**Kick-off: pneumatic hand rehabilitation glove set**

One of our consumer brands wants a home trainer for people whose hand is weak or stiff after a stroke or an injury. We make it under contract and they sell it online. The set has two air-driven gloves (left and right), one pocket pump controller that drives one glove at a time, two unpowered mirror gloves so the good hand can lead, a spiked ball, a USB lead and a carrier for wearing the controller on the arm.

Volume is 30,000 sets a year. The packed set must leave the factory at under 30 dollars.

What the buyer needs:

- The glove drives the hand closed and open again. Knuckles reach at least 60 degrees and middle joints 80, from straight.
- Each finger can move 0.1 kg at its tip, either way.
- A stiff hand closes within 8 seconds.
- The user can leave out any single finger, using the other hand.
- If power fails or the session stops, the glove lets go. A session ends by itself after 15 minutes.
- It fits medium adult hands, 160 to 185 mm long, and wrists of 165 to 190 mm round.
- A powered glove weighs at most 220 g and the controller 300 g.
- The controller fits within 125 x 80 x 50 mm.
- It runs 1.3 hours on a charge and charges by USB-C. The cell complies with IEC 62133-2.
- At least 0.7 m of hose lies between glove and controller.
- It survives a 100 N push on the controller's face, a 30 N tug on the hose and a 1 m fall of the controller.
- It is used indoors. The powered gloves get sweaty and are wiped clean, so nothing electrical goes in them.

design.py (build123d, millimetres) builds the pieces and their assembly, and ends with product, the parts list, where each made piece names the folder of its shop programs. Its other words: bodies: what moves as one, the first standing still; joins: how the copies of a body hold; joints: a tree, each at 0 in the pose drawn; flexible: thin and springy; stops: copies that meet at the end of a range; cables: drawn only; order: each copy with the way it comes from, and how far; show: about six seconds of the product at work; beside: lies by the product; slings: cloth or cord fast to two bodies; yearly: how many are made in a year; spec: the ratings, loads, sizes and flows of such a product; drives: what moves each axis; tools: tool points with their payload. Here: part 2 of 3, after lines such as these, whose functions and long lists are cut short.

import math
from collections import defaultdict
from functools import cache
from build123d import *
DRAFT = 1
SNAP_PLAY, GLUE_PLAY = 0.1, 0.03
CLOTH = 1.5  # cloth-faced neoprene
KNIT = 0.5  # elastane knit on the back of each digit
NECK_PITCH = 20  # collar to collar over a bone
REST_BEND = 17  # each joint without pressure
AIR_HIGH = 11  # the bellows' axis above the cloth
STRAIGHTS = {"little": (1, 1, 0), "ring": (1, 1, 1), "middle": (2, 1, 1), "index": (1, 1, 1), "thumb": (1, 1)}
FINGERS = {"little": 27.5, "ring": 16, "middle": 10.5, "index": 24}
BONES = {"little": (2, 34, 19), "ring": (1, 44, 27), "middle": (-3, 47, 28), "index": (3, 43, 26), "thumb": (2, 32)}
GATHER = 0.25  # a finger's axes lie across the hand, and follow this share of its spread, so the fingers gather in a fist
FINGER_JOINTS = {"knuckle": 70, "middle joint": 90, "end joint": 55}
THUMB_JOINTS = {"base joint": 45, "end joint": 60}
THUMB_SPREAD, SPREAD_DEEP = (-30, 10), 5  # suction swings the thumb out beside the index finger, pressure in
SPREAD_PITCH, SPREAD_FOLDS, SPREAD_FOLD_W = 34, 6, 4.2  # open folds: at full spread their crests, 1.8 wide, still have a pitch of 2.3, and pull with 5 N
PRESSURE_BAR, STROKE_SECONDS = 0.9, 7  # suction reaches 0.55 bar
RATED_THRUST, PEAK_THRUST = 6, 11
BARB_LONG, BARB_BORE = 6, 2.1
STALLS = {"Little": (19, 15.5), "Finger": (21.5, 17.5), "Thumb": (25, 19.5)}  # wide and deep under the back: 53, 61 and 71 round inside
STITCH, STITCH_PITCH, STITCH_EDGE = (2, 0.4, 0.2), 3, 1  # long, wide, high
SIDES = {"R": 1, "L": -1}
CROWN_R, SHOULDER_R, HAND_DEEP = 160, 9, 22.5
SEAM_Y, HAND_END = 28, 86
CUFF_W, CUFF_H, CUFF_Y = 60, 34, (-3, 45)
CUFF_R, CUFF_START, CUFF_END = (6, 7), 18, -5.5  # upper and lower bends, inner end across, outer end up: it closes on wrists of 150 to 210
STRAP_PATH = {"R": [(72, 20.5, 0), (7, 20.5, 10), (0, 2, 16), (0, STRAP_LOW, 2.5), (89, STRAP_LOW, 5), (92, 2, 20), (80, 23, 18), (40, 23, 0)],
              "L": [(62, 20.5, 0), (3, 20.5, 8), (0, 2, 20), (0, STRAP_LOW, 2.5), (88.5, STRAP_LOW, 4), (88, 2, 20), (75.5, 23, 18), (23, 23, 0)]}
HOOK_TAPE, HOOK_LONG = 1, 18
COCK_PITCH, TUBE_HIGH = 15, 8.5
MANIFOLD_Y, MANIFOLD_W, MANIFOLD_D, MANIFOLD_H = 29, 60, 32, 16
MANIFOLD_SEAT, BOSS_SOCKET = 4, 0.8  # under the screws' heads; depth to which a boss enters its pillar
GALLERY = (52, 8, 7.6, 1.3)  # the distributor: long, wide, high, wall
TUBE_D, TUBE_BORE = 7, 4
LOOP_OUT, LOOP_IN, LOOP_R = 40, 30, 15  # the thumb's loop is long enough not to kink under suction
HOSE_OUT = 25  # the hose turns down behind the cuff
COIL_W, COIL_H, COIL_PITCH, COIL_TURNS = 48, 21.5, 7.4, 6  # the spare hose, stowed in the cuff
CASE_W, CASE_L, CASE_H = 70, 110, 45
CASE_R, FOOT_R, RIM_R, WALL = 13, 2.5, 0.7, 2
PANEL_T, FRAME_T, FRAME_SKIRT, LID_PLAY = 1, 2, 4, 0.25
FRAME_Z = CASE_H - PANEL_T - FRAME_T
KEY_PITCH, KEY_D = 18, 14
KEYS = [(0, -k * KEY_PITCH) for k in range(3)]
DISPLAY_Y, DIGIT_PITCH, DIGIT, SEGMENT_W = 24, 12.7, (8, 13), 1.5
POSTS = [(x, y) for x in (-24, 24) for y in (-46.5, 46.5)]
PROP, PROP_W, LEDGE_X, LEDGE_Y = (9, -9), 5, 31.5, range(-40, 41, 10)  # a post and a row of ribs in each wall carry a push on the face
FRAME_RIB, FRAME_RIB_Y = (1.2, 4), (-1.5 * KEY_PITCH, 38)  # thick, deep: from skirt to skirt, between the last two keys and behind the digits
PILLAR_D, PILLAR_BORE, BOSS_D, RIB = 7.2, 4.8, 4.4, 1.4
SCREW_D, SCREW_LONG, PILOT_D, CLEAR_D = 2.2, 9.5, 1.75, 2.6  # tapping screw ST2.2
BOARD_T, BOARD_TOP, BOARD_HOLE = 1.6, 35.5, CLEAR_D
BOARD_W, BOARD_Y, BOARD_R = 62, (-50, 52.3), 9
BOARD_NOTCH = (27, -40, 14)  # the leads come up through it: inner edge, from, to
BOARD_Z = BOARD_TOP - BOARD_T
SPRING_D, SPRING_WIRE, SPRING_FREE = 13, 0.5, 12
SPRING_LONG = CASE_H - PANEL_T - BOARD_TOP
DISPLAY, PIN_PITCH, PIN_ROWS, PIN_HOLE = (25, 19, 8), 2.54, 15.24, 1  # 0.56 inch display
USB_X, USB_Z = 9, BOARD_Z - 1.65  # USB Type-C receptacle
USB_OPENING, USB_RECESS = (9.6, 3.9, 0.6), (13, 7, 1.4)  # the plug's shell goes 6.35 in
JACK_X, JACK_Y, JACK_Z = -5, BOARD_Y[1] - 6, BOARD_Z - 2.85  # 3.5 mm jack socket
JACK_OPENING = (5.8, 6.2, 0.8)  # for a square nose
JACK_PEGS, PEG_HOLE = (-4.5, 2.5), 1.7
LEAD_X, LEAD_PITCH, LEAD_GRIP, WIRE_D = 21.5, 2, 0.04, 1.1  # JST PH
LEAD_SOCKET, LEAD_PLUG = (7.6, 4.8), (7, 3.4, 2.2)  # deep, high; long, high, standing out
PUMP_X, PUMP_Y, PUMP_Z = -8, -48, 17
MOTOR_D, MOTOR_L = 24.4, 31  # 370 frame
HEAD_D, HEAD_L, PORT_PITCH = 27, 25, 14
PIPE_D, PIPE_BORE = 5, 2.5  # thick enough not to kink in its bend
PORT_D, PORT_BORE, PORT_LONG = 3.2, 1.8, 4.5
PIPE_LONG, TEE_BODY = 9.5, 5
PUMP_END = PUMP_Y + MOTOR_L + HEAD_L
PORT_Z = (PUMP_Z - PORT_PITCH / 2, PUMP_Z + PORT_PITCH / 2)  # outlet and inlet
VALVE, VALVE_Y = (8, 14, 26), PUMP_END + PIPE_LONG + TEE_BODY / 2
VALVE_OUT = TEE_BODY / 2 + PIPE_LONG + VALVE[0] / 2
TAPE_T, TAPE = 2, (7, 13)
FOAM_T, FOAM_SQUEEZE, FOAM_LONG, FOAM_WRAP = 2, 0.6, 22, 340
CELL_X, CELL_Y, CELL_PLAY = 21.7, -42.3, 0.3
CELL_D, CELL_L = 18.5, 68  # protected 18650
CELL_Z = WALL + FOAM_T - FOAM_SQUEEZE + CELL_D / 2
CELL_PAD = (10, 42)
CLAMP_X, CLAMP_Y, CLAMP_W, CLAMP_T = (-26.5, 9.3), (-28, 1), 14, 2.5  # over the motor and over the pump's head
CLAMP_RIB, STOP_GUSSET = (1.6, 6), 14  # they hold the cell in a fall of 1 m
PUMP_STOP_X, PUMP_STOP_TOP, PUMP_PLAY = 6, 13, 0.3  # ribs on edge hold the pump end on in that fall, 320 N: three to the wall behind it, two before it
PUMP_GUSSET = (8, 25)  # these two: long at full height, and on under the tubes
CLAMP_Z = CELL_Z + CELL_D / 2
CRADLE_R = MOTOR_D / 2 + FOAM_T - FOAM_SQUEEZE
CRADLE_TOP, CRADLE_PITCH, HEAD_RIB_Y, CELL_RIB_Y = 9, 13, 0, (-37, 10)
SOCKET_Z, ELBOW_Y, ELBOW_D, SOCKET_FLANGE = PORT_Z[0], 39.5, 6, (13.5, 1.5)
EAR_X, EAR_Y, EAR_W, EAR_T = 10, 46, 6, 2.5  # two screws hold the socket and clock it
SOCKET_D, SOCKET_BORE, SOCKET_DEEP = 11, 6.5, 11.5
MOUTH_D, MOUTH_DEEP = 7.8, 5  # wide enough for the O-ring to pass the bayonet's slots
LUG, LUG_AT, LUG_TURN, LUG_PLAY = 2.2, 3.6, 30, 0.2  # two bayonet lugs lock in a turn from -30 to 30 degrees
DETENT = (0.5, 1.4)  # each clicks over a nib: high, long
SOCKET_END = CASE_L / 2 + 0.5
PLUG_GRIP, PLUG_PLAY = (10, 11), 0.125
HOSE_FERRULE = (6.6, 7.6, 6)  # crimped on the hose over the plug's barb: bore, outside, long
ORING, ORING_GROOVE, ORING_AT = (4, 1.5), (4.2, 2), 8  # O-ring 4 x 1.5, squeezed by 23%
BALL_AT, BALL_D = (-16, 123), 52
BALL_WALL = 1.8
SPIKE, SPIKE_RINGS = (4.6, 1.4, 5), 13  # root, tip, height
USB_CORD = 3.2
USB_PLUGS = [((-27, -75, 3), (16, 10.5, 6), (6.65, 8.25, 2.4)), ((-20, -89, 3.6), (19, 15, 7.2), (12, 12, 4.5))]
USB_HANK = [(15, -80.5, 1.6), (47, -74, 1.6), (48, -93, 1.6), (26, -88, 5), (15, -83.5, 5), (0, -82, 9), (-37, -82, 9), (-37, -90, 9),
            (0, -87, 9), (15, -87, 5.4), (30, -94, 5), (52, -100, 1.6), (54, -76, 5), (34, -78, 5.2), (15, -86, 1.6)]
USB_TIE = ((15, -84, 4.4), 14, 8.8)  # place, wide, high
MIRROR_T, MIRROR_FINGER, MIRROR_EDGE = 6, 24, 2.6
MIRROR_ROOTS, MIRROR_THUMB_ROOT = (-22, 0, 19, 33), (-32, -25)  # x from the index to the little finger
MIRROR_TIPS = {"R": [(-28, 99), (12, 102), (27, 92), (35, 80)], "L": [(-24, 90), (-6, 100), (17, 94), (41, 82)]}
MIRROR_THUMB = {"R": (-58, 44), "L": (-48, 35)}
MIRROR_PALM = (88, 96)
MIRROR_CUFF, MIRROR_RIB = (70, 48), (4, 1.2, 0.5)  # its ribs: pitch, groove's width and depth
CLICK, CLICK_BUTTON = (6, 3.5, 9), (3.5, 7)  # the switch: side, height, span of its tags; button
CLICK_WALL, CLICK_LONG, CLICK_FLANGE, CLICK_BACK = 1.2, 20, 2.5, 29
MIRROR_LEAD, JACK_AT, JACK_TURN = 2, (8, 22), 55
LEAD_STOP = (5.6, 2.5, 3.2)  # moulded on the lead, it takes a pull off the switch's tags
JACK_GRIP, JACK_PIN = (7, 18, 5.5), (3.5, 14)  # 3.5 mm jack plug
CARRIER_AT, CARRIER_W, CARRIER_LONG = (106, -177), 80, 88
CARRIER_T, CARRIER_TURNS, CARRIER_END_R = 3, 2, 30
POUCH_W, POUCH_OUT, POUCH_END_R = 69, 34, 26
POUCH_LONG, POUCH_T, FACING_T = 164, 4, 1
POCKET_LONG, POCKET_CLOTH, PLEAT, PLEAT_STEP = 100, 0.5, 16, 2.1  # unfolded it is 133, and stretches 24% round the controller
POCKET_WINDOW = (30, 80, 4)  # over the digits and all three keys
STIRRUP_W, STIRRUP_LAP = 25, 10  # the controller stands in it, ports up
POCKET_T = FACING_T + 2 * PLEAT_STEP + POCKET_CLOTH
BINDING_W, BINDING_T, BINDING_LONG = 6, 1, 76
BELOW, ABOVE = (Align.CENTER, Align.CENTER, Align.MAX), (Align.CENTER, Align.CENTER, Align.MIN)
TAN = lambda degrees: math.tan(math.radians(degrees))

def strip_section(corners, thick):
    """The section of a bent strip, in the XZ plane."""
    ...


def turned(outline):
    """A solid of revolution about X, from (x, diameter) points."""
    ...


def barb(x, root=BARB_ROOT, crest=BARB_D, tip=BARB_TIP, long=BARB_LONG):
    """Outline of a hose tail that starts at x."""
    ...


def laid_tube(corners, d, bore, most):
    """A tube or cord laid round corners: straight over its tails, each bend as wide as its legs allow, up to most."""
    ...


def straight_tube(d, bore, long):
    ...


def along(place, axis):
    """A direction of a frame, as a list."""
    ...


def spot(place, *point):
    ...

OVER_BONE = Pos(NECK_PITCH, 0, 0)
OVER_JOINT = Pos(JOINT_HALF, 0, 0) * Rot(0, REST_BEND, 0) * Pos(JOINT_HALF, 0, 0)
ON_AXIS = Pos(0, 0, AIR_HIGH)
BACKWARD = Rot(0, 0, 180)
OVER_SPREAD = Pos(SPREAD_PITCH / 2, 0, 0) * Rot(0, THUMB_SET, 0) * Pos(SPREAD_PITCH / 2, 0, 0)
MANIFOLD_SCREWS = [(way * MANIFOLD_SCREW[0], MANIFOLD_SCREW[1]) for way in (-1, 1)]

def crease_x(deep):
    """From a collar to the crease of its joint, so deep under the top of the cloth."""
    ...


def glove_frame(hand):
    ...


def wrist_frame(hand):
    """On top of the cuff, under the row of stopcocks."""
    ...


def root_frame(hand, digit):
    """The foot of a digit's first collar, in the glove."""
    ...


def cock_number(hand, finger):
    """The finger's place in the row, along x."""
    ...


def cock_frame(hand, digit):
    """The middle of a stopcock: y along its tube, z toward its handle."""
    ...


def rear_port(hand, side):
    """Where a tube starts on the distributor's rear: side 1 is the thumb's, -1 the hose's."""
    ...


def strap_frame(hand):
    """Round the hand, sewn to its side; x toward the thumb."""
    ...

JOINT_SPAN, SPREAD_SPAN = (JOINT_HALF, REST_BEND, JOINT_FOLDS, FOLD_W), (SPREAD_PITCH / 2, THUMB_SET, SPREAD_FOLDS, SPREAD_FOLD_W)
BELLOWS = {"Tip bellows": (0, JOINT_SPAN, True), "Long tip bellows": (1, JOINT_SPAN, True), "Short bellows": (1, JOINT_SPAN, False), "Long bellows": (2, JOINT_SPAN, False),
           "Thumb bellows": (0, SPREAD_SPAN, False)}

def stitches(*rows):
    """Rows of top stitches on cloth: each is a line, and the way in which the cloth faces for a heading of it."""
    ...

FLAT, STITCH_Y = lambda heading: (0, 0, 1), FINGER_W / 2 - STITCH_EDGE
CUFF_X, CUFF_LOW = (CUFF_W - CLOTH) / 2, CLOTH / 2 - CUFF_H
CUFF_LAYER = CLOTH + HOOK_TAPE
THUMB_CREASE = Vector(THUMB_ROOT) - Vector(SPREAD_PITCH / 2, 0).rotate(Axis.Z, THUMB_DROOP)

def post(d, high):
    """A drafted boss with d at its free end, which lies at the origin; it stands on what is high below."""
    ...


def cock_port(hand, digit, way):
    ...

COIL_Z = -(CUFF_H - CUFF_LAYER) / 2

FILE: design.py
PLUG_AT = {"R": Pos(0, SOCKET_END + LUG_PLAY, SOCKET_Z) * Rot(0, 0, 90) * Rot(LUG_TURN, 0, 0), "L": glove_frame("L") * wrist_frame("L") * Pos(12, -40, COIL_Z) * Rot(0, 0, 90)}
HOSE_RUN = {"R": [spot(glove_frame("R") * wrist_frame("R"), -COIL_W / 2, CUFF_Y[0] - 6, 3 - CUFF_H), (60, 82, TUBE_D / 2), (30, 91, TUBE_D / 2), (0, 91, SOCKET_Z)], "L": [spot(PLUG_AT["L"], 26, 0, 0)]}


def make_hose(hand):
    s, wrist, to_glove = SIDES[hand], wrist_frame(hand), glove_frame(hand).inverse()
    start, end, rear = rear_port(hand, -1), to_glove * PLUG_AT[hand] * Pos(PLUG_GRIP[1], 0, 0), CUFF_Y[1] - TUBE_D / 2
    corners = [start.position, spot(start, HOSE_OUT, 0, 0), spot(wrist, -s * COIL_W / 2, rear + 19, COIL_Z + 2), spot(wrist, -s * COIL_W / 2, rear + 1, COIL_Z - COIL_H / 2)]
    for k in range(4 * COIL_TURNS - 1):
        x, z = ((1, -1), (1, 1), (-1, 1), (-1, -1))[k % 4]
        corners.append(spot(wrist, s * x * COIL_W / 2, rear - (k + 1) * COIL_PITCH / 4, COIL_Z + z * COIL_H / 2))
    corners += [spot(to_glove, *point) for point in HOSE_RUN[hand]]
    return laid_tube([*corners, end.position], TUBE_D, TUBE_BORE, LOOP_R)


def make_hose_ferrule():
    return straight_tube(HOSE_FERRULE[1], HOSE_FERRULE[0], HOSE_FERRULE[2])


PLUG_BORE = [(PLUG_GRIP[1] + BARB_LONG, BARB_BORE + 0.1), (0, BARB_BORE - 0.1), (0.5 - SOCKET_DEEP, BARB_BORE + 0.1)]


def make_hose_plug():
    """Its x points out of the socket"""
    d, (grip_d, grip_long), (groove_d, groove_w) = SOCKET_BORE - 2 * PLUG_PLAY, PLUG_GRIP, ORING_GROOVE
    nose = [(0.5 - SOCKET_DEEP, d - 1), (1 - SOCKET_DEEP, d), (-ORING_AT - groove_w / 2, d), (-ORING_AT - groove_w / 2, groove_d), (groove_w / 2 - ORING_AT, groove_d), (groove_w / 2 - ORING_AT, d)]
    collar = [(-MOUTH_DEEP - 0.6, d), (-MOUTH_DEEP, MOUTH_D - 2 * PLUG_PLAY), (0, MOUTH_D - 2 * PLUG_PLAY)]
    grip = [(0, grip_d), (1.5, grip_d), (3, grip_d - 3), (grip_long - 3, grip_d - 3), (grip_long - 1.5, grip_d), (grip_long, grip_d)]
    with BuildPart() as plug:
        add(turned([*nose, *collar, *grip, *barb(grip_long), *PLUG_BORE]))
        for way in (-1, 1):
            with BuildSketch(Plane.XY.offset(way * (SOCKET_D / 2 - 2 * LUG_PLAY))):
                with Locations((-LUG_AT - LUG_PLAY, 0)):
                    RectangleRounded(LUG, LUG, 0.4)
            extrude(amount=-way * LUG, taper=-DRAFT)
    return plug.part


def make_o_ring():
    with BuildPart() as ring:
        Torus((ORING[0] + ORING[1]) / 2, ORING[1] / 2)
    return ring.part


# ================================================================ controller
def case_shape(inset):
    with BuildPart() as shape:
        with BuildSketch(Plane.XY.offset(CASE_H)):
            RectangleRounded(CASE_W - 2 * inset, CASE_L - 2 * inset, CASE_R - inset)
        extrude(amount=inset - CASE_H, taper=DRAFT)
        fillet(shape.edges().group_by(Axis.Z)[0], max(FOOT_R - inset, 1))
    return shape.part


def port_openings():
    """USB, mirror jack and air socket, in the far wall."""
    with BuildPart() as openings:
        with BuildSketch(Plane.XZ.offset(WALL + 1.5 - CASE_L / 2)):
            with Locations((USB_X, USB_Z)):
                RectangleRounded(*USB_OPENING)
            with Locations((JACK_X, JACK_Z)):
                RectangleRounded(*JACK_OPENING)
            with Locations((0, SOCKET_Z)):
                Circle(SOCKET_D / 2 + SNAP_PLAY)
        extrude(amount=-3 * WALL)
        with BuildSketch(Plane.XZ.offset(USB_RECESS[2] - CASE_L / 2)):  # room for the plug's grip
            with Locations((USB_X, USB_Z)):
                SlotOverall(*USB_RECESS[:2])
        extrude(amount=-2 * WALL)
    return openings.part


def rib(x0, x1, y, top, thick=RIB):
    """A drafted rib across the tub's floor."""
    with BuildPart() as part:
        with BuildSketch(Plane.XY.offset(top)):
            with Locations(((x0 + x1) / 2, y)):
                Rectangle(abs(x1 - x0), thick)
        extrude(amount=WALL / 2 - top, taper=-DRAFT / 2)
    return part.part


def cradle(x, z, r, y, top=CRADLE_TOP):
    with BuildPart() as part:
        half = math.sqrt(r * r - (z - top) ** 2) + RIB
        add(rib(x - half, x + half if x + half < CASE_W / 2 - 3 * WALL else CASE_W / 2 - WALL, y, top))
        with Locations((x, y, z)):
            Cylinder(r, 2 * RIB, rotation=(90, 0, 0), mode=Mode.SUBTRACT)
    return part.part


CLAMP_POSTS, EARS = [(x, y) for y in CLAMP_Y for x in CLAMP_X], [(way * EAR_X, EAR_Y) for way in (-1, 1)]


def make_tub():
    with BuildPart() as tub:
        add(case_shape(0))
        add(case_shape(WALL), mode=Mode.SUBTRACT)
        fillet(tub.edges().group_by(Axis.Z)[-1], RIM_R)
        with Locations(*[(x, y, BOARD_Z) for x, y in POSTS]):  # pillars, screwed from below
            add(post(PILLAR_D, BOARD_Z - WALL / 2))
            Cylinder(CLEAR_D / 2, 3 * WALL, mode=Mode.SUBTRACT)
        with Locations(*[(x, y, BOARD_Z - WALL) for x, y in POSTS]):
            add(post(PILLAR_BORE, BOARD_Z), mode=Mode.SUBTRACT)
        for places, high, deep in ((CLAMP_POSTS, CLAMP_Z, CLAMP_Z - 2 * WALL), (EARS, SOCKET_Z, SOCKET_Z - WALL)):
            with Locations(*[(x, y, high) for x, y in places]):
                add(post(BOSS_D, high - WALL / 2))
                Cone(PILOT_D / 2 - deep * TAN(DRAFT / 2), PILOT_D / 2, deep, align=BELOW, mode=Mode.SUBTRACT)
        for way in (-1, 1):  # cradles, end stops and valve guides
            add(cradle(PUMP_X, PUMP_Z, CRADLE_R, CLAMP_Y[0] + way * CRADLE_PITCH / 2))
            for side in (-1, 1):
                x = PUMP_X + side * VALVE_OUT
                add(rib(x - 2, x + 2, VALVE_Y + way * (VALVE[1] / 2 + RIB - 0.4), CRADLE_TOP - 2))
        add(cradle(PUMP_X, PUMP_Z, HEAD_D / 2, HEAD_RIB_Y))
        behind, before = (WALL / 2 - CASE_L / 2 + 0.5, PUMP_Y - PUMP_PLAY), PUMP_END + PUMP_PLAY
        for x in (PUMP_X - PUMP_STOP_X, PUMP_X, PUMP_X + PUMP_STOP_X):
            add(rib(x - RIB / 2 + 0.1, x + RIB / 2 - 0.1, sum(behind) / 2, PUMP_STOP_TOP, behind[1] - behind[0]))
        add(rib(PUMP_X - PUMP_STOP_X, PUMP_X + PUMP_STOP_X, before + RIB / 2, CRADLE_TOP - 2))
        for x in (PUMP_X - PUMP_STOP_X, PUMP_X + PUMP_STOP_X):
            for long, top in zip(PUMP_GUSSET, (PUMP_STOP_TOP, CRADLE_TOP - 2)):
                add(rib(x - RIB / 2, x + RIB / 2, before + long / 2, top, long))
        for y in CELL_RIB_Y:
            add(cradle(CELL_X, CELL_Z, CELL_D / 2 + CELL_PLAY, y, CELL_Z - 0.5))
        stop_y = CELL_Y + CELL_L + RIB
        add(rib(CELL_X - 6, CELL_X + 6, stop_y, CELL_Z + 3))
        for x in (CELL_X - 3.5, CELL_X + 3.5):
            add(rib(x - RIB / 2, x + RIB / 2, stop_y + STOP_GUSSET / 2, CELL_Z + 2, STOP_GUSSET))
        for long, thick in ((PROP_W, RIB), (RIB, PROP_W)):  # under the board
            add(rib(PROP[0] - long / 2, PROP[0] + long / 2, PROP[1], BOARD_Z, thick))
        for way in (-1, 1):  # under the frame's skirt
            for y in LEDGE_Y:
                add(rib(way * LEDGE_X, way * (CASE_W / 2 - WALL + 0.3), y, FRAME_Z + FRAME_T - FRAME_SKIRT, RIB - 0.2))
        add(port_openings(), mode=Mode.SUBTRACT)
    return tub.part


LID = (CASE_W - 2 * WALL - 2 * LID_PLAY, CASE_L - 2 * WALL - 2 * LID_PLAY, CASE_R - WALL - LID_PLAY)


def make_top_frame():
    """Carries the face panel, and masks the light round the digits and keys."""
    with BuildPart() as frame:
        with BuildSketch(Plane.XY.offset(FRAME_Z - FRAME_SKIRT + FRAME_T)):
            RectangleRounded(LID[0] - LID_PLAY, LID[1] - LID_PLAY, LID[2])
        extrude(amount=FRAME_SKIRT, taper=DRAFT)
        with BuildSketch(Plane.XY.offset(FRAME_Z - FRAME_SKIRT + FRAME_T)):
            RectangleRounded(LID[0] - 3, LID[1] - 3, LID[2] - 1.5)
        extrude(amount=FRAME_SKIRT - FRAME_T, taper=DRAFT, mode=Mode.SUBTRACT)
        with BuildSketch(Plane.XY.offset(FRAME_Z - FRAME_RIB[1])):
            with Locations(*[(0, y) for y in FRAME_RIB_Y]):
                Rectangle(LID[0] - 2 * FRAME_RIB[0], FRAME_RIB[0])
        extrude(amount=FRAME_RIB[1] + 0.5, taper=-DRAFT)
        with Locations(*[(x, y, BOARD_TOP) for x, y in (*POSTS, PROP)]):
            add(post(BOSS_D + 0.4, FRAME_Z - BOARD_TOP + 0.5), rotation=(180, 0, 0))
            Cone(PILOT_D / 2, PILOT_D / 2 - 0.08, FRAME_Z - BOARD_TOP + 0.7, align=ABOVE, mode=Mode.SUBTRACT)
        with BuildSketch(Plane.XY.offset(FRAME_Z + FRAME_T)):
            with Locations(*KEYS):
                Circle(KEY_D / 2)
            with Locations((0, DISPLAY_Y)):
                Rectangle(DISPLAY[0] + 0.8, DISPLAY[1] + 0.8)
        extrude(amount=-FRAME_T, taper=-DRAFT, mode=Mode.SUBTRACT)
    return frame.part


def make_face_panel():
    with BuildPart() as panel:
        with BuildSketch():
            RectangleRounded(*LID)
        extrude(amount=PANEL_T)
    return panel.part


DISPLAY_PINS = [((k - 4) * PIN_PITCH, way * PIN_ROWS / 2) for way in (-1, 1) for k in range(9)]


def make_board():
    with BuildPart() as board:
        with BuildSketch():
            with Locations((0, sum(BOARD_Y) / 2)):
                RectangleRounded(BOARD_W, BOARD_Y[1] - BOARD_Y[0], BOARD_R)
            with Locations(BOARD_NOTCH[:2]):
                Rectangle(BOARD_W, BOARD_NOTCH[2] - BOARD_NOTCH[1], align=(Align.MIN, Align.MIN), mode=Mode.SUBTRACT)
            with Locations(*POSTS):
                Circle(BOARD_HOLE / 2, mode=Mode.SUBTRACT)
            with Locations(*[(x, y + DISPLAY_Y) for x, y in DISPLAY_PINS]):
                Circle(PIN_HOLE / 2, mode=Mode.SUBTRACT)
            with Locations(*[(JACK_X, JACK_Y + y) for y in JACK_PEGS]):
                Circle(PEG_HOLE / 2, mode=Mode.SUBTRACT)
        extrude(amount=BOARD_T)
    return board.part


def segments(digits):
    """The named bars of both digits, as a sketch on the display's face."""
    w, h = DIGIT[0] / 2, DIGIT[1] / 2
    bars = {"a": (0, h, 0), "b": (w, h / 2, 90), "c": (w, -h / 2, 90), "d": (0, -h, 0), "e": (-w, -h / 2, 90), "f": (-w, h / 2, 90), "g": (0, 0, 0)}
    with BuildSketch(Plane.XY.offset(DISPLAY[2])) as face:
        for way, names in zip((-1, 1), digits):
            for x, y, turn in (bars[name] for name in names):
                with Locations((x + way * DIGIT_PITCH / 2, y)):
                    SlotOverall((h if turn else 2 * w) - 1.2, SEGMENT_W, rotation=turn)
    return face.sketch


LIT = ("bc", "acdfg")  # the timer at 15 minutes


def make_display():
    with BuildPart() as display:
        Box(*DISPLAY, align=ABOVE)
        extrude(segments(["abcdefg"] * 2), amount=-0.05, mode=Mode.SUBTRACT)
        extrude(segments(LIT), amount=-1, mode=Mode.SUBTRACT)
        with Locations(*DISPLAY_PINS):
            Cylinder(PIN_HOLE / 2 - 0.2, BOARD_T + 0.8, align=BELOW)
    return display.part


def make_display_segments():
    with BuildPart() as lit:
        extrude(segments(LIT), amount=-1)
    return lit.part


def make_touch_spring():
    with BuildPart() as spring:
        Cylinder(SPRING_D / 2, SPRING_LONG, align=ABOVE)
        Cylinder(SPRING_D / 2 - SPRING_WIRE, SPRING_LONG, align=ABOVE, mode=Mode.SUBTRACT)
    return spring.part


def small_tail(x):
    """Outline of a tail for the controller's tubes, from x."""
    return [(x - 1, 0), (x - 1, PORT_D), *barb(x, PORT_D, PORT_D + 0.3, PORT_D, PORT_LONG)[1:], (x + PORT_LONG, 0)]


def make_pump():
    """Motor first along x; the outlet is the lower tail, the inlet the upper."""
    long = MOTOR_L + HEAD_L
    with BuildPart() as pump:
        add(turned([(0, 0), (0, MOTOR_D - 1), (0.5, MOTOR_D), (MOTOR_L, MOTOR_D), (MOTOR_L, HEAD_D), (long - 0.5, HEAD_D), (long, HEAD_D - 1), (long, 0)]))
        with Locations((0, 0, -PORT_PITCH / 2), (0, 0, PORT_PITCH / 2)):
            add(turned(small_tail(long)))
        with Locations((long, 0, -PORT_PITCH / 2), (long, 0, PORT_PITCH / 2)):
            Cylinder(PORT_BORE / 2, 3 * PORT_LONG, rotation=(0, 90, 0), mode=Mode.SUBTRACT)
        with Locations((long - 1.5 * PORT_LONG, 0, 0)):  # the chamber between them
            Cylinder(PORT_PITCH / 2 + PORT_BORE, 4, rotation=(0, 90, 0), mode=Mode.SUBTRACT)
        with Locations((-1, -8, 0), (-1, 8, 0)):  # motor tags
            Box(2.4, 2, 0.4)
    return pump.part


def make_tee():
    """Its stem points toward -y."""
    with BuildPart() as tee:
        Box(TEE_BODY, TEE_BODY, TEE_BODY)
        for turn in (180, -90, 0):
            add(turned(small_tail(TEE_BODY / 2)), rotation=(0, 0, turn))
        for turn in (180, -90, 0):
            add(turned([(-1, 0), (-1, PORT_BORE), (PIPE_LONG, PORT_BORE), (PIPE_LONG, 0)]), rotation=(0, 0, turn), mode=Mode.SUBTRACT)
    return tee.part


def make_valve():
    """Common tail toward +y. Toward +x: below, the port that is open at rest; above the coil, the one that is shut."""
    ports = [(Pos(0, 0, z - PUMP_Z), VALVE[0] / 2) for z in PORT_Z] + [(Pos(0, 0, PORT_Z[0] - PUMP_Z) * Rot(0, 0, 90), VALVE[1] / 2)]
    with BuildPart() as valve:
        Box(*VALVE)
        fillet(valve.edges().filter_by(Axis.Z), 1)
        for place, start in ports:
            with Locations(place):
                add(turned(small_tail(start)))
                add(turned([(-1, 0), (-1, PORT_BORE), (VALVE[1], PORT_BORE), (VALVE[1], 0)]), mode=Mode.SUBTRACT)
    return valve.part


def make_valve_tape():
    with BuildPart() as tape:
        Box(*TAPE, TAPE_T, align=BELOW)
    return tape.part


def make_cell():
    return turned([(0, 0), (0, CELL_D - 1), (0.5, CELL_D), (CELL_L - 0.5, CELL_D), (CELL_L, CELL_D - 1), (CELL_L, 0)])


def make_cell_pad():
    """Adhesive foam: it holds the cell and takes up the clamp's tolerance"""
    with BuildPart() as pad:
        Box(*CELL_PAD, FOAM_T, align=ABOVE)
    return pad.part


def make_pump_foam():
    with BuildPart() as foam:
        with BuildSketch():
            with Locations((0, MOTOR_D / 2 + FOAM_T / 2)):
                Rectangle(FOAM_LONG, FOAM_T)
        revolve(axis=Axis.X, revolution_arc=FOAM_WRAP)
    return foam.part


def make_pump_clamp():
    """Two hold pump and cell down in their cradles"""
    left, right = CLAMP_X[0] - BOSS_D + 0.9, CELL_X + BOSS_D
    with BuildPart() as clamp:
        with BuildSketch(Plane.XZ) as section:
            with Locations((PUMP_X, PUMP_Z - CLAMP_Z)):
                Circle(CRADLE_R + WALL)
            Rectangle(CASE_W, CASE_H, align=(Align.CENTER, Align.MAX), mode=Mode.SUBTRACT)
            with Locations(((left + right) / 2, CLAMP_T / 2)):
                Rectangle(right - left, CLAMP_T)
            with Locations((PUMP_X, PUMP_Z - CLAMP_Z)):
                Circle(CRADLE_R, mode=Mode.SUBTRACT)
        extrude(amount=CLAMP_W, both=True)
        with BuildSketch():
            with Locations(((left + right) / 2, 0)):
                RectangleRounded(right - left, CLAMP_W, 1.5)
        extrude(amount=CRADLE_R, taper=DRAFT, mode=Mode.INTERSECT)
        with BuildSketch(Plane.XY.offset(CLAMP_T + CLAMP_RIB[1])):  # ribs from the arch to the tongue's end
            with Locations(*[(PUMP_X, way * (CLAMP_W / 2 - CLAMP_RIB[0] - 0.5)) for way in (-1, 1)]):
                Rectangle(right - PUMP_X - 1, CLAMP_RIB[0], align=(Align.MIN, Align.CENTER))
        extrude(amount=-CLAMP_RIB[1] - 1, taper=-DRAFT)
        with Locations((PUMP_X, 0, PUMP_Z - CLAMP_Z)):
            Cylinder(CRADLE_R, 2 * CLAMP_W, rotation=(90, 0, 0), mode=Mode.SUBTRACT)
        with Locations(*[(x, 0, 0) for x in CLAMP_X]):
            Cylinder(CLEAR_D / 2, 3 * WALL, mode=Mode.SUBTRACT)
    return clamp.part


SOCKET_LONG = SOCKET_END - ELBOW_Y
SOCKET_SHOULDER = CASE_L / 2 - WALL - (CASE_H - SOCKET_Z + SOCKET_FLANGE[0] / 2) * TAN(DRAFT) - ELBOW_Y
SOCKET_ROOM = [(0, 0), (0, BARB_BORE), (SOCKET_LONG - SOCKET_DEEP, BARB_BORE + 0.2), (SOCKET_LONG - SOCKET_DEEP, SOCKET_BORE), (SOCKET_LONG - MOUTH_DEEP - 1.1, SOCKET_BORE),
               (SOCKET_LONG - MOUTH_DEEP, MOUTH_D), (SOCKET_LONG - 0.3, MOUTH_D), (SOCKET_LONG, MOUTH_D + 0.6), (SOCKET_LONG, 0)]
ELBOW_BORE = [(0, 0), (0, PORT_BORE - 0.5), (ELBOW_D / 2 + PORT_LONG, PORT_BORE - 0.35), (ELBOW_D / 2 + PORT_LONG, 0)]


def bayonet_slots():
    """In along the axis, then across and over the nib: one over the mouth and one under it."""
    turn, (nib_high, nib_long) = math.radians(LUG_TURN), DETENT
    side = (SOCKET_D / 2 - 2 * LUG_PLAY) * math.sin(turn) + LUG / 2 * math.cos(turn) + LUG_PLAY
    front, back = (SOCKET_LONG - LUG_AT + way * (LUG / 2 + LUG_PLAY) for way in (1, -1))
    outline = [(back, -side), (front, -side), (front, -nib_long / 2), (front - nib_high, 0), (front, nib_long / 2), (SOCKET_LONG + 1, nib_long / 2), (SOCKET_LONG + 1, side), (back, side)]
    with BuildPart() as slots:
        for way in (-1, 1):
            with BuildSketch():
                Polygon(*[(x, way * y) for x, y in outline][::way], align=None)
            extrude(amount=way * SOCKET_D, dir=(0, 0, 1))
    return slots.part


def socket_outside():
    neck, lean = ELBOW_D / 2, 0.1  # the shoulders lean, for draft
    with BuildPart() as socket:
        add(turned([(-ELBOW_D / 2, 0), (-ELBOW_D / 2, ELBOW_D - 1), (0.5 - ELBOW_D / 2, ELBOW_D), (neck - 2 * lean, ELBOW_D), (neck, SOCKET_D), (SOCKET_SHOULDER - SOCKET_FLANGE[1] - lean, SOCKET_D), (SOCKET_SHOULDER - SOCKET_FLANGE[1], SOCKET_FLANGE[0]),
                    (SOCKET_SHOULDER - lean / 2, SOCKET_FLANGE[0]), (SOCKET_SHOULDER, SOCKET_D), (SOCKET_LONG - 0.3, SOCKET_D), (SOCKET_LONG, SOCKET_D - 0.6), (SOCKET_LONG, 0)]))
        add(turned(small_tail(ELBOW_D / 2)), rotation=(0, 0, 90))
        with BuildSketch():
            with Locations((EAR_Y - ELBOW_Y, 0)):
                SlotCenterToCenter(2 * EAR_X, EAR_W, rotation=90)
        extrude(amount=EAR_T, taper=DRAFT)
    return socket.part


def make_air_socket():
    """Joins the glove's valve to the hose plug; its x points out of the case"""
    with BuildPart() as socket:
        add(socket_outside())
        add(turned(SOCKET_ROOM), mode=Mode.SUBTRACT)
        add(bayonet_slots(), mode=Mode.SUBTRACT)
        add(turned(ELBOW_BORE), rotation=(0, 0, 90), mode=Mode.SUBTRACT)
        with Locations(*[(y - ELBOW_Y, x) for x, y in EARS]):
            Cylinder(CLEAR_D / 2, 3 * EAR_T, mode=Mode.SUBTRACT)
    return socket.part


def make_pump_tube():
    return straight_tube(PIPE_D, PIPE_BORE, PIPE_LONG)


def make_pressure_tube():
    """From the suction valve's common tail round to the socket."""
    x = PUMP_X - VALVE_OUT
    return laid_tube([(x, VALVE_Y + VALVE[1] / 2, SOCKET_Z), (x, ELBOW_Y, SOCKET_Z), (-ELBOW_D / 2, ELBOW_Y, SOCKET_Z)], PIPE_D, PIPE_BORE, LOOP_R)


def make_lead_socket(poles):
    """Side entry, open toward -x; it is soldered by its face z = 0."""
    with BuildPart() as socket:
        Box(LEAD_SOCKET[0], (poles + 1) * LEAD_PITCH, LEAD_SOCKET[1], align=(Align.MIN, Align.CENTER, Align.MAX))
        with Locations((0, 0, -LEAD_SOCKET[1] / 2)):
            Box(2 * (LEAD_PLUG[0] - LEAD_PLUG[2]), (poles + 0.4) * LEAD_PITCH, LEAD_PLUG[1], mode=Mode.SUBTRACT)
        with Locations((0, 0, -LEAD_SOCKET[1])):  # key slot
            Box(2 * (LEAD_PLUG[0] - LEAD_PLUG[2]), 1, 2, mode=Mode.SUBTRACT)
    return socket.part


def make_lead_plug(poles):
    with BuildPart() as plug:
        with Locations((-LEAD_PLUG[2], 0, -LEAD_SOCKET[1] / 2)):
            Box(LEAD_PLUG[0], (poles + 0.4) * LEAD_PITCH + LEAD_GRIP, LEAD_PLUG[1] + LEAD_GRIP, align=(Align.MIN, Align.CENTER, Align.CENTER))
        with Locations((-LEAD_PLUG[2], 0, -LEAD_SOCKET[1])):
            Box(LEAD_PLUG[0], 0.9, 1, align=(Align.MIN, Align.CENTER, Align.MIN))
    return plug.part


def make_screw():
    with BuildPart() as screw:
        add(turned([(-SCREW_LONG, 0), (-SCREW_LONG, 0.4), (1.8 - SCREW_LONG, SCREW_D), (0, SCREW_D), (0, 4.2), (1.05, 4.2), (1.8, 2.8), (1.8, 0)]), rotation=(0, -90, 0))
        with Locations((0, 0, 1.8)):  # cross recess
            Box(2.2, 0.5, 2, mode=Mode.SUBTRACT)
            Box(0.5, 2.2, 2, mode=Mode.SUBTRACT)
    return screw.part


# ================================================================ accessories
def make_ball():
    spikes = []
    for ring in range(SPIKE_RINGS + 1):
        tilt = 180 * ring / SPIKE_RINGS
        count = max(1, round(2 * SPIKE_RINGS * math.sin(math.radians(tilt))))
        spikes += [Rot(0, 0, 360 * (k + ring / 2 + 0.25) / count) * Rot(0, tilt, 0) * Pos(0, 0, BALL_D / 2 - 0.3) for k in range(count)]
    with BuildPart() as ball:
        Sphere(BALL_D / 2)
        with Locations(*spikes):
            Cone(SPIKE[0] / 2, SPIKE[1] / 2, SPIKE[2] + 0.3, align=ABOVE)
        Sphere(BALL_D / 2 - BALL_WALL, mode=Mode.SUBTRACT)
    return ball.part


def make_usb_lead():
    ends = [Vector(at) + Vector(grip[0] + 4, 0, 0) for at, grip, _ in USB_PLUGS]
    return laid_tube([ends[0], ends[0] + (5, 0, 0), *USB_HANK, ends[1] + (5, 0, 0), ends[1]], USB_CORD, 0, 40)


def make_usb_grips():
    with BuildPart() as grips:
        for at, (long, wide, high), _ in USB_PLUGS:
            with BuildSketch(Plane(at, x_dir=(0, 1, 0), z_dir=(1, 0, 0))):
                RectangleRounded(wide, high, high / 3)
            extrude(amount=long)
            with BuildSketch(Plane(at, x_dir=(0, 1, 0), z_dir=(1, 0, 0))):
                Circle(USB_CORD / 2 + 0.8)
            extrude(amount=long + 4)
    return grips.part


def make_usb_shells():
    with BuildPart() as shells:
        for at, _, (long, wide, high) in USB_PLUGS:
            with BuildSketch(Plane(at, x_dir=(0, 1, 0), z_dir=(1, 0, 0))):
                RectangleRounded(wide, high, 2.6 / high)
                RectangleRounded(wide - 0.6, high - 0.6, 2.6 / high - 0.3, mode=Mode.SUBTRACT)
            extrude(amount=-long)
    return shells.part


def make_usb_tie():
    at, wide, high = USB_TIE
    with BuildPart() as tie:
        with BuildSketch(Plane(at, x_dir=(0, 1, 0), z_dir=(1, 0, 0))):
            RectangleRounded(wide, high, high / 2 - 1)
            RectangleRounded(wide - 0.8, high - 0.8, high / 2 - 1.4, mode=Mode.SUBTRACT)
        extrude(amount=1, both=True)
    return tie.part


def knit(outline):
    """A flat, round-edged part of the knitted glove."""
    with BuildPart() as part:
        extrude(outline, amount=MIRROR_T / 2, both=True)
        fillet(part.edges().filter_by(Plane.XY), MIRROR_EDGE)
    return part.part


def knit_finger(root, tip, wide):
    with BuildSketch() as finger:
        SlotCenterPoint((Vector(root) + Vector(tip)) / 2, tip, wide)
    return knit(finger.sketch)


def knit_panel(size, y, r):
    with BuildSketch() as panel:
        with Locations((0, y)):
            RectangleRounded(*size, r)
    return knit(panel.sketch)

def make_mirror_glove(hand):
    cuff_y = -MIRROR_PALM[1] / 2 - MIRROR_CUFF[1] / 2 + 10
    with BuildPart() as glove:
        add(knit_panel(MIRROR_PALM, 0, 20))
        add(knit_panel(MIRROR_CUFF, cuff_y, 4))
        for root, (x, y) in zip(MIRROR_ROOTS, MIRROR_TIPS[hand]):
            add(knit_finger((root, 20), (x, y - MIRROR_FINGER / 2), MIRROR_FINGER - 1))
        add(knit_finger(MIRROR_THUMB_ROOT, MIRROR_THUMB[hand], MIRROR_FINGER + 2))
        with BuildSketch(Plane.XZ):  # the opening for the hand
            SlotOverall(MIRROR_CUFF[0] - 5, MIRROR_T - 3.5)
        extrude(amount=MIRROR_PALM[1], mode=Mode.SUBTRACT)
        pitch, wide, deep = MIRROR_RIB
        with Locations(*[(0, -MIRROR_PALM[1] / 2 - 1, way * MIRROR_T / 2) for way in (-1, 1)]):
            with GridLocations(pitch, 1, MIRROR_CUFF[0] // pitch - 2, 1):
                Box(wide, MIRROR_CUFF[1], 2 * deep, align=(Align.CENTER, Align.MAX, Align.CENTER), mode=Mode.SUBTRACT)
    return glove.part


CLICK_ROOM = (CLICK[0] + 0.2, CLICK_LONG - 2 * CLICK_WALL, CLICK[1])


def click_shape(grow):
    with BuildPart() as shape:
        with BuildSketch(Plane.XY.offset(CLICK_ROOM[2] + grow)):
            RectangleRounded(CLICK_ROOM[0] + 2 * grow, CLICK_ROOM[1] + 2 * grow, 0.4 + grow)
        extrude(amount=-CLICK_ROOM[2] - grow, taper=-DRAFT)
    return shape.part


def lead_notch():
    with BuildPart() as notch:
        with BuildSketch(Plane.XZ.offset(CLICK_ROOM[1] / 2 - 1)):
            Trapezoid(MIRROR_LEAD + 0.8, MIRROR_LEAD + 0.8, 85, align=(Align.CENTER, Align.MIN))
        extrude(amount=2 * CLICK_FLANGE + 1)
    return notch.part


def make_switch_housing():
    """Sewn under a finger by its flange; closing the hand presses the switch's button."""
    with BuildPart() as housing:
        add(click_shape(CLICK_WALL))
        fillet(housing.edges().group_by(Axis.Z)[-1], CLICK_WALL)
        with BuildSketch():
            RectangleRounded(CLICK_ROOM[0] + 2 * (CLICK_WALL + CLICK_FLANGE), CLICK_LONG + 0.8, 2)
        extrude(amount=CLICK_WALL, taper=2 * DRAFT)
        add(click_shape(0), mode=Mode.SUBTRACT)
        add(lead_notch(), mode=Mode.SUBTRACT)
        Cylinder(CLICK_BUTTON[0] / 2 + 0.25, CLICK_BUTTON[1], align=ABOVE, mode=Mode.SUBTRACT)
        with GridLocations(CLICK_ROOM[0] + 2 * CLICK_WALL + CLICK_FLANGE, CLICK_LONG / 3, 2, 3):
            Cylinder(0.5, 3 * CLICK_WALL, mode=Mode.SUBTRACT)
    return housing.part


def make_click_switch():
    side, high, span = CLICK
    with BuildPart() as switch:
        Box(side, side, high, align=ABOVE)
        Cylinder(CLICK_BUTTON[0] / 2, CLICK_BUTTON[1], align=ABOVE)
        chamfer(switch.edges().group_by(Axis.Z)[-1], 0.15)
        with GridLocations(span / 2, 1, 2, 1):  # tags
            Box(0.7, span, 0.3, align=ABOVE)
    return switch.part


def make_lead_stop():
    with BuildPart() as stop:
        Box(*LEAD_STOP, align=(Align.CENTER, Align.MIN, Align.MIN))
        with Locations((0, 0, LEAD_STOP[2] / 2)):
            Cylinder(MIRROR_LEAD / 2, 3 * LEAD_STOP[1], rotation=(90, 0, 0), mode=Mode.SUBTRACT)
    return stop.part


def make_jack_plug():
    (d, long, flats), (pin, out) = JACK_GRIP, JACK_PIN
    with BuildPart() as plug:
        add(turned([(0, 0), (0, d / 2), (long / 3, d), (long, d), (long, pin), (long + out - 4.5, pin), (long + out - 4, 2.5), (long + out - 1.5, 3.2), (long + out, 1), (long + out, 0)]))
        Box(3 * (long + out), 2 * d, flats, mode=Mode.INTERSECT)
    return plug.part


def carrier_path():
    """The belt, wound flat round the pouch: from its inner end outward."""
    layer, z = CARRIER_T + 0.1, (POUCH_T + POCKET_T + CARRIER_T) / 2
    corners = [(-CARRIER_LONG + 5 * CARRIER_T, z, 0)]
    for turn in range(CARRIER_TURNS):
        inside, top, r = (CARRIER_TURNS - 1 - turn) * layer + CARRIER_T / 2, z + turn * layer, 1.5 * CARRIER_T + turn * layer
        near, far = -inside - 1, inside - CARRIER_LONG
        corners += [(near, top, r), (near, -top, r), (far, -top, r), (far, top + layer, r + layer)]
    flap = top + layer + HOOK_TAPE - 0.1
    return [*corners[:-1], (far, flap, r + layer), (0, flap, 0)]


CARRIER_PATH = carrier_path()
CARRIER_LOW, CARRIER_HIGH = min(z for _, z, _ in CARRIER_PATH) - CARRIER_T / 2, CARRIER_PATH[-1][1] + CARRIER_T / 2


def make_carrier_belt():
    with BuildPart() as belt:
        extrude(strip_section(CARRIER_PATH, CARRIER_T), amount=CARRIER_W / 2, both=True)
        fillet(belt.edges().filter_by(Axis.Z).group_by(Axis.X)[-1], CARRIER_END_R)
    return belt.part


def make_carrier_binding():
    with BuildPart() as binding:
        with BuildSketch() as outline:
            Rectangle(BINDING_LONG, CARRIER_W, align=(Align.MAX, Align.CENTER))
            fillet(outline.vertices().group_by(Axis.X)[-1], CARRIER_END_R)
            with Locations((-BINDING_W - CARRIER_LONG, 0)):
                RectangleRounded(2 * CARRIER_LONG, CARRIER_W - 2 * BINDING_W, CARRIER_END_R - BINDING_W, mode=Mode.SUBTRACT)
        extrude(amount=BINDING_T)
    return binding.part


def pouch_panel(inset, thick):
    with BuildPart() as panel:
        with BuildSketch() as outline:
            with Locations((-POUCH_LONG / 2, 0)):
                Rectangle(POUCH_LONG - 2 * inset, POUCH_W - 2 * inset)
            fillet(outline.vertices().group_by(Axis.X)[-1], POUCH_END_R - inset)
        extrude(amount=thick)
    return panel.part


def make_carrier_pad():
    return pouch_panel(0, POUCH_T)


def make_carrier_facing():
    return pouch_panel(BINDING_W / 2, FACING_T)


POCKET_X, PLEAT_R = (POUCH_W - BINDING_W) / 2, 1.5 * POCKET_CLOTH
POCKET_HALF = [(POCKET_X - inward, POCKET_CLOTH / 2 + layer * PLEAT_STEP, PLEAT_R if inward or layer else 0) for inward, layer in ((0, 0), (PLEAT, 0), (PLEAT, 1), (0, 1), (0, 2))]
POCKET_PATH = [(-x, z, r) for x, z, r in POCKET_HALF] + POCKET_HALF[::-1]


def make_carrier_pocket():
    """A pleated elastic band that grips the controller"""
    with BuildPart() as pocket:
        extrude(strip_section(POCKET_PATH, POCKET_CLOTH), amount=POCKET_LONG / 2, both=True)
        with BuildSketch(Plane.XY.offset(2 * PLEAT_STEP)):
            RectangleRounded(*POCKET_WINDOW)
        extrude(amount=2 * POCKET_CLOTH, both=True, mode=Mode.SUBTRACT)
    return pocket.part


STIRRUP_TOP = 2 * PLEAT_STEP - POCKET_CLOTH / 2
STIRRUP_OUT = (CASE_H - STIRRUP_TOP) / 2
STIRRUP_PATH = [(STIRRUP_LAP, POCKET_CLOTH / 2, 0), (-STIRRUP_OUT, POCKET_CLOTH / 2, PLEAT_R), (-STIRRUP_OUT, STIRRUP_TOP, PLEAT_R), (STIRRUP_LAP, STIRRUP_TOP, 0)]


def make_carrier_stirrup():
    """Webbing across the pocket's lower end, from the facing to the band; it lies folded"""
    with BuildPart() as stirrup:
        extrude(strip_section(STIRRUP_PATH, POCKET_CLOTH), amount=STIRRUP_W / 2, both=True)
    return stirrup.part


def make_carrier_stitches():
    """Round the binding's inner edge."""
    inset = BINDING_W - STITCH_EDGE
    with BuildLine() as row:
        FilletPolyline(*[(x, way * (CARRIER_W / 2 - inset)) for x, way in ((-BINDING_LONG, -1), (-inset, -1), (-inset, 1), (-BINDING_LONG, 1))], radius=CARRIER_END_R - inset)
    return stitches((row.wire(), FLAT))


# ================================================================ where each copy stands, and how it is held
PLACES, BODIES = defaultdict(list), {"frame": []}
JOINS, JOINTS, DRIVES, SLINGS, STOPS, TOOLS, ORDER, FLOWS, CABLES, BESIDE = ([] for _ in range(10))
THREADS = {"Finger back root": "Root stitches", "Finger back middle": "Middle stitches", "Little back middle": "Little stitches", "Finger back tip": "Tip stitches"}
BRANCHES = [f"Branch tube {letter}" for letter in "ABCD"]
UP, DOWN = (0, 0, 1), (0, 0, -1)


def put(piece, place, body="frame"):
    PLACES[piece].append(place)
    BODIES.setdefault(body, []).append(f"{piece}-{len(PLACES[piece])}")
    return BODIES[body][-1]


def step(copies, place=Pos(), way=UP, travel=30):
    return {"put": [copies] if isinstance(copies, str) else list(copies), "from": along(place, way), "travel": travel}


def laid(copy, how="threaded"):
    """A soft piece is bent into place by hand, and a tube pushed on its tails"""
    return {"put": [copy], "in_place": how}


def drive(joint, lever, bellows, cloth):
    """A hinge of the wearer's, where the glove's neoprene bends, and the bellows that works it on a lever in mm."""
    JOINTS.append(joint | {"type": "hinge", "flexes": cloth, "lifted": True})
    DRIVES.append({"joint": joint["name"], "by": [bellows, cloth], "rated": round(RATED_THRUST * lever / 1000, 3), "peak": round(PEAK_THRUST * lever / 1000, 3),
                   "speed": round((joint["range"][1] - joint["range"][0]) / STROKE_SECONDS)})
    SLINGS.append([bellows, joint["on"], joint["moves"]])


def lay_digit(hand, digit, under):
    """One chain with its collars and its stall; under gives the hand's cloth at a place. Returns its steps, its nipple and its tip."""
    name, at, body = f"{hand} {digit}", glove_frame(hand) * root_frame(hand, digit), "frame"
    stall, ranges = digit.capitalize() if digit in ("little", "thumb") else "Finger", THUMB_JOINTS if digit == "thumb" else FINGER_JOINTS
    deep = KNIT + (STALLS[stall][1] - CLOTH) / 2  # the wearer's joints lie in the middle of the stall
    square, across = Vector(along(at, (0, 1, 0))), Vector(along(glove_frame(hand), (1, 0, 0)))
    axis = square if digit == "thumb" else (across + (square - across) * GATHER).normalized()
    backs, sewn, sleeves, chain, caps = [], [], [], [], []

    def collar(piece, place, body, cloth):
        saddle, cap = put(piece, place, body), put("Collar cap", place, body)
        JOINS.extend([[cap, saddle, "snap"], [saddle, cloth, "sew"]])
        sewn.append(step(saddle, place, UP, 20))
        caps.append(step(cap, place, UP, 20))
        return saddle

    def length(kind, place, body, before):
        bellows = put(kind, place * ON_AXIS, body)
        JOINS.append([bellows, before, "glue"])
        chain.append(laid(bellows))
        return bellows

    nipple = bellows = put("Root nipple", at * ON_AXIS)
    chain.append(step(nipple, at, UP, 20))
    collar("Root saddle", at, body, under(at))
    if digit == "thumb":
        bellows, body = length("Thumb bellows", at, body, nipple), f"{hand} thumb root"
        drive({"name": f"{name} spread", "on": "frame", "moves": body, "at": spot(at, SPREAD_PITCH / 2, 0, -SPREAD_DEEP), "axis": along(at, (0, 1, 0)), "range": list(THUMB_SPREAD)},
              AIR_HIGH + SPREAD_DEEP, bellows, under(at * OVER_SPREAD))
        at = at * OVER_SPREAD
        collar("Hand saddle", at, body, under(at))
    back = sleeve = under(at * Pos(2 * NECK_PITCH, 0, 0))
    past = 0
    for k, ((joint, most), straight, bone) in enumerate(zip(ranges.items(), STRAIGHTS[digit], BONES[digit])):
        last, link = k == len(ranges) - 1, f"{name} link {k + 1}"
        bellows = length(next(kind for kind, make in BELLOWS.items() if make == (straight, JOINT_SPAN, last)), at, body, bellows)
        for _ in range(straight):
            at = at * OVER_BONE
            collar("Finger saddle" if k else "Hand saddle", at, body, back if k else under(at))
        after = at * OVER_JOINT
        panel = "Finger back tip" if last else "Finger back root" if joint == "knuckle" else "Finger back middle" if STRAIGHTS[digit][k + 1] else "Little back middle"
        before, crease = (back, sleeve), after * Pos(-crease_x(KNIT), 0, -KNIT)
        back, thread = put(panel, at, link), put(THREADS[panel], after, link)
        sleeve = put(f"{stall} pocket" if last else f"{stall} sleeve middle" if k else f"{stall} sleeve", crease, link)
        saddle = collar("Tip saddle", after * BACKWARD, link, back) if last else collar("Finger saddle", after, link, back)
        JOINS.extend([[back, before[0], "sew"], [sleeve, before[1], "sew"], [sleeve, back, "sew"], [thread, back, "sew"]])
        SLINGS.append([back, body, link])
        backs.append(step(back, after, UP))
        sleeves += [step(sleeve, after, (1, 0, -0.3), 30), laid(thread)]
        # The bellows lengthens and the finger under it can't, so the joint bends, and gives sideways too
        past += bone - (2 * crease_x(deep) + straight * NECK_PITCH if k else 0)
        drive({"name": f"{name} {joint}", "on": body, "moves": link, "at": spot(at, crease_x(deep) + past, 0, -deep) if past < 0 else spot(after, past - crease_x(deep), 0, -deep),
               "axis": list(axis), "range": [-REST_BEND, most - REST_BEND]},
              AIR_HIGH + deep, bellows, sleeve)
        body, at = link, after
    TOOLS.append({"on": saddle, "at": spot(at, 0, 0, -deep), "payload_kg": 0.1})
    # Bellows and nipple are welded into a chain on the bench, which is then bent into the saddles as one, and comes out again under its caps
    return [*backs, *sewn, *sleeves, *chain, *caps], nipple, at


def lay_stopcock(hand, digit):
    at, name = glove_frame(hand) * cock_frame(hand, digit), f"{hand} {digit} stopcock"
    body, plug = put("Stopcock body", at), put("Stopcock plug", at, name)
    JOINTS.append({"name": name, "type": "hinge", "on": "frame", "moves": name, "at": list(at.position), "axis": along(at, UP), "range": [0, 90], "holds_by": [body, plug]})
    STOPS.extend({"joint": name, "at": end, "between": [plug, body]} for end in (0, 90))
    return body, plug


def lay_glove(hand):
    s, glove = SIDES[hand], glove_frame(hand)
    wrist, thumb, strap_at = glove * wrist_frame(hand), glove * root_frame(hand, "thumb"), glove * strap_frame(hand)
    back, knuckles, thumb_root = put(f"Hand back {hand}", glove), put(f"Knuckle panel {hand}", glove), f"{hand} thumb root"
    gusset = put("Thumb gusset", thumb * OVER_SPREAD * Pos(-SPREAD_PITCH / 2, 0, 0) * (Rot(180, 0, 0) if s > 0 else Pos(0, 0, -CLOTH)), thumb_root)
    palm = put("Palm band", glove * Pos(0, 0, CLOTH / 2 - HAND_DEEP) * Rot(0, 90 - s * 90, 0) * Pos(0, 0, -CLOTH / 2))
    cuff_at, seam = wrist * Pos(0, sum(CUFF_Y) / 2, 0), put("Knuckle stitches", glove)
    cuff, cuff_tape = put(f"Cuff {hand}", cuff_at), put("Hook tape", cuff_at * Pos(-s * (CUFF_X + CUFF_LAYER / 2), 0, CUFF_END - HOOK_LONG / 2) * Rot(0, 90, 0))
    strap, strap_thread = put(f"Strap {hand}", strap_at), put(f"Strap stitches {hand}", strap_at)
    strap_tape = put("Hook tape", strap_at * Pos(STRAP_PATH[hand][-1][0] + HOOK_LONG / 2, 0, STRAP_PATH[hand][0][1] + (CLOTH + HOOK_TAPE) / 2))
    JOINS.extend([*([one, back, "sew"] for one in (knuckles, seam, gusset, palm, cuff, strap)), [gusset, cuff, "sew"], [cuff_tape, cuff, "sew"], [strap_tape, strap, "sew"], [strap_thread, strap, "sew"]])
    steps = [{"put": [back]}, step(knuckles, glove), laid(seam), step(palm, glove, DOWN), step(cuff, wrist, DOWN, 60), step(cuff_tape, wrist, (0, 1, 0), 50),
             step(gusset, thumb * OVER_SPREAD, (0, s, 0), 40)]

    # the manifold's base is sewn on while it is empty, and its cover is screwed down from inside the cuff
    at = wrist * Pos(0, MANIFOLD_Y, 0)
    base, cover, distributor = put("Manifold base", at), put("Manifold cover", at), put("Distributor", at * Pos(0, 0, TUBE_HIGH))
    lid = put("Distributor lid", at * Pos(0, 0, TUBE_HIGH + GALLERY[2] / 2))
    screws = [put("Screw", at * Pos(x, y, MANIFOLD_SEAT) * Rot(180, 0, 0)) for x, y in MANIFOLD_SCREWS]
    JOINS.extend([[lid, distributor, "weld"], [base, cuff, "sew"]])
    steps.append(step(base, at))
    plumbing, cocks, tubes = [{"put": [distributor]}, step(lid, at)], [], []
    under = lambda place: back if (glove.inverse() * place).position.Y > SEAM_Y else knuckles
    under_thumb = lambda place: cuff if (wrist.inverse() * place).position.Y > THUMB_CREASE.X else gusset
    for digit in ("thumb", *FINGERS):
        digit_steps, nipple, tip_at = lay_digit(hand, digit, under_thumb if digit == "thumb" else under)
        steps += digit_steps
        cock, plug = lay_stopcock(hand, digit)
        tube = put(f"{digit.capitalize()} tube {hand}", glove)
        feed = put(f"Thumb loop {hand}", glove) if digit == "thumb" else put(BRANCHES[cock_number(hand, digit)], glove * cock_port(hand, digit, 1))
        JOINS.extend([[tube, nipple, "press"], [tube, cock, "press"], [feed, cock, "press"], [feed, distributor, "press"]])
        plumbing.append(laid(feed) if digit == "thumb" else step(feed, at, (0, -1, 0)))
        cocks.append(step([cock, plug], glove * cock_frame(hand, digit), (0, -1, 0), BARB_LONG + 1))
        tubes.append(laid(tube))
        if digit == "middle":  # the longest chain
            FLOWS.append({"of": "air", "bar": PRESSURE_BAR, "in": spot(PLUG_AT[hand], 1 - SOCKET_DEEP, 0, 0), "out": spot(tip_at * ON_AXIS, -1, 0, 0),
                          "open": {f"{hand} {digit} stopcock": 0}, "shut": {f"{hand} {digit} stopcock": 90}, "bore": 1.4})
    supply, plug = put(f"Hose {hand}", glove), put("Hose plug", PLUG_AT[hand])
    ring = put("O-ring", PLUG_AT[hand] * Pos(-ORING_AT, 0, 0) * Rot(0, 90, 0))
    ferrule = put("Hose ferrule", PLUG_AT[hand] * Pos(PLUG_GRIP[1], 0, 0))
    JOINS.extend([[supply, distributor, "press"], [supply, plug, "press"], [ferrule, supply, "crimp"], [ring, plug, "press"], *([[plug, "Air socket-1", "snap"]] if hand == "R" else [])])
    steps += [{"group": f"{hand} plumbing", "steps": plumbing}, step(f"@{hand} plumbing", at, UP, 70), step(cover, at), step(screws, at, DOWN, SCREW_LONG + MANIFOLD_SEAT + CLOTH),
              *cocks, *tubes, laid(strap, "wound"), laid(strap_thread), step(strap_tape, strap_at, (0, 1, 0))]
    lock = {"turn": {"at": list(PLUG_AT[hand].position), "axis": along(PLUG_AT[hand], (1, 0, 0)), "angle": -2 * LUG_TURN}} if hand == "R" else {}
    # The hose's end lies in its clamp when the cover is screwed down, and the rest of it is coiled last
    ORDER.extend([{"group": f"{hand} glove", "steps": steps}, step(f"@{hand} glove", travel=110),
                  {"group": f"{hand} plug", "steps": [{"put": [plug]}, laid(ring, "opened")]}, step(f"@{hand} plug", PLUG_AT[hand], (1, 0, 0), 14 if lock else 100) | lock, laid(supply, "wound"), {"put": [ferrule], "along": supply}])


def wire(colour, *points):
    CABLES.append({"d": WIRE_D, "finish": f"{colour} plastic", "through": [["frame", list(at), list(way)] for at, way in points]})
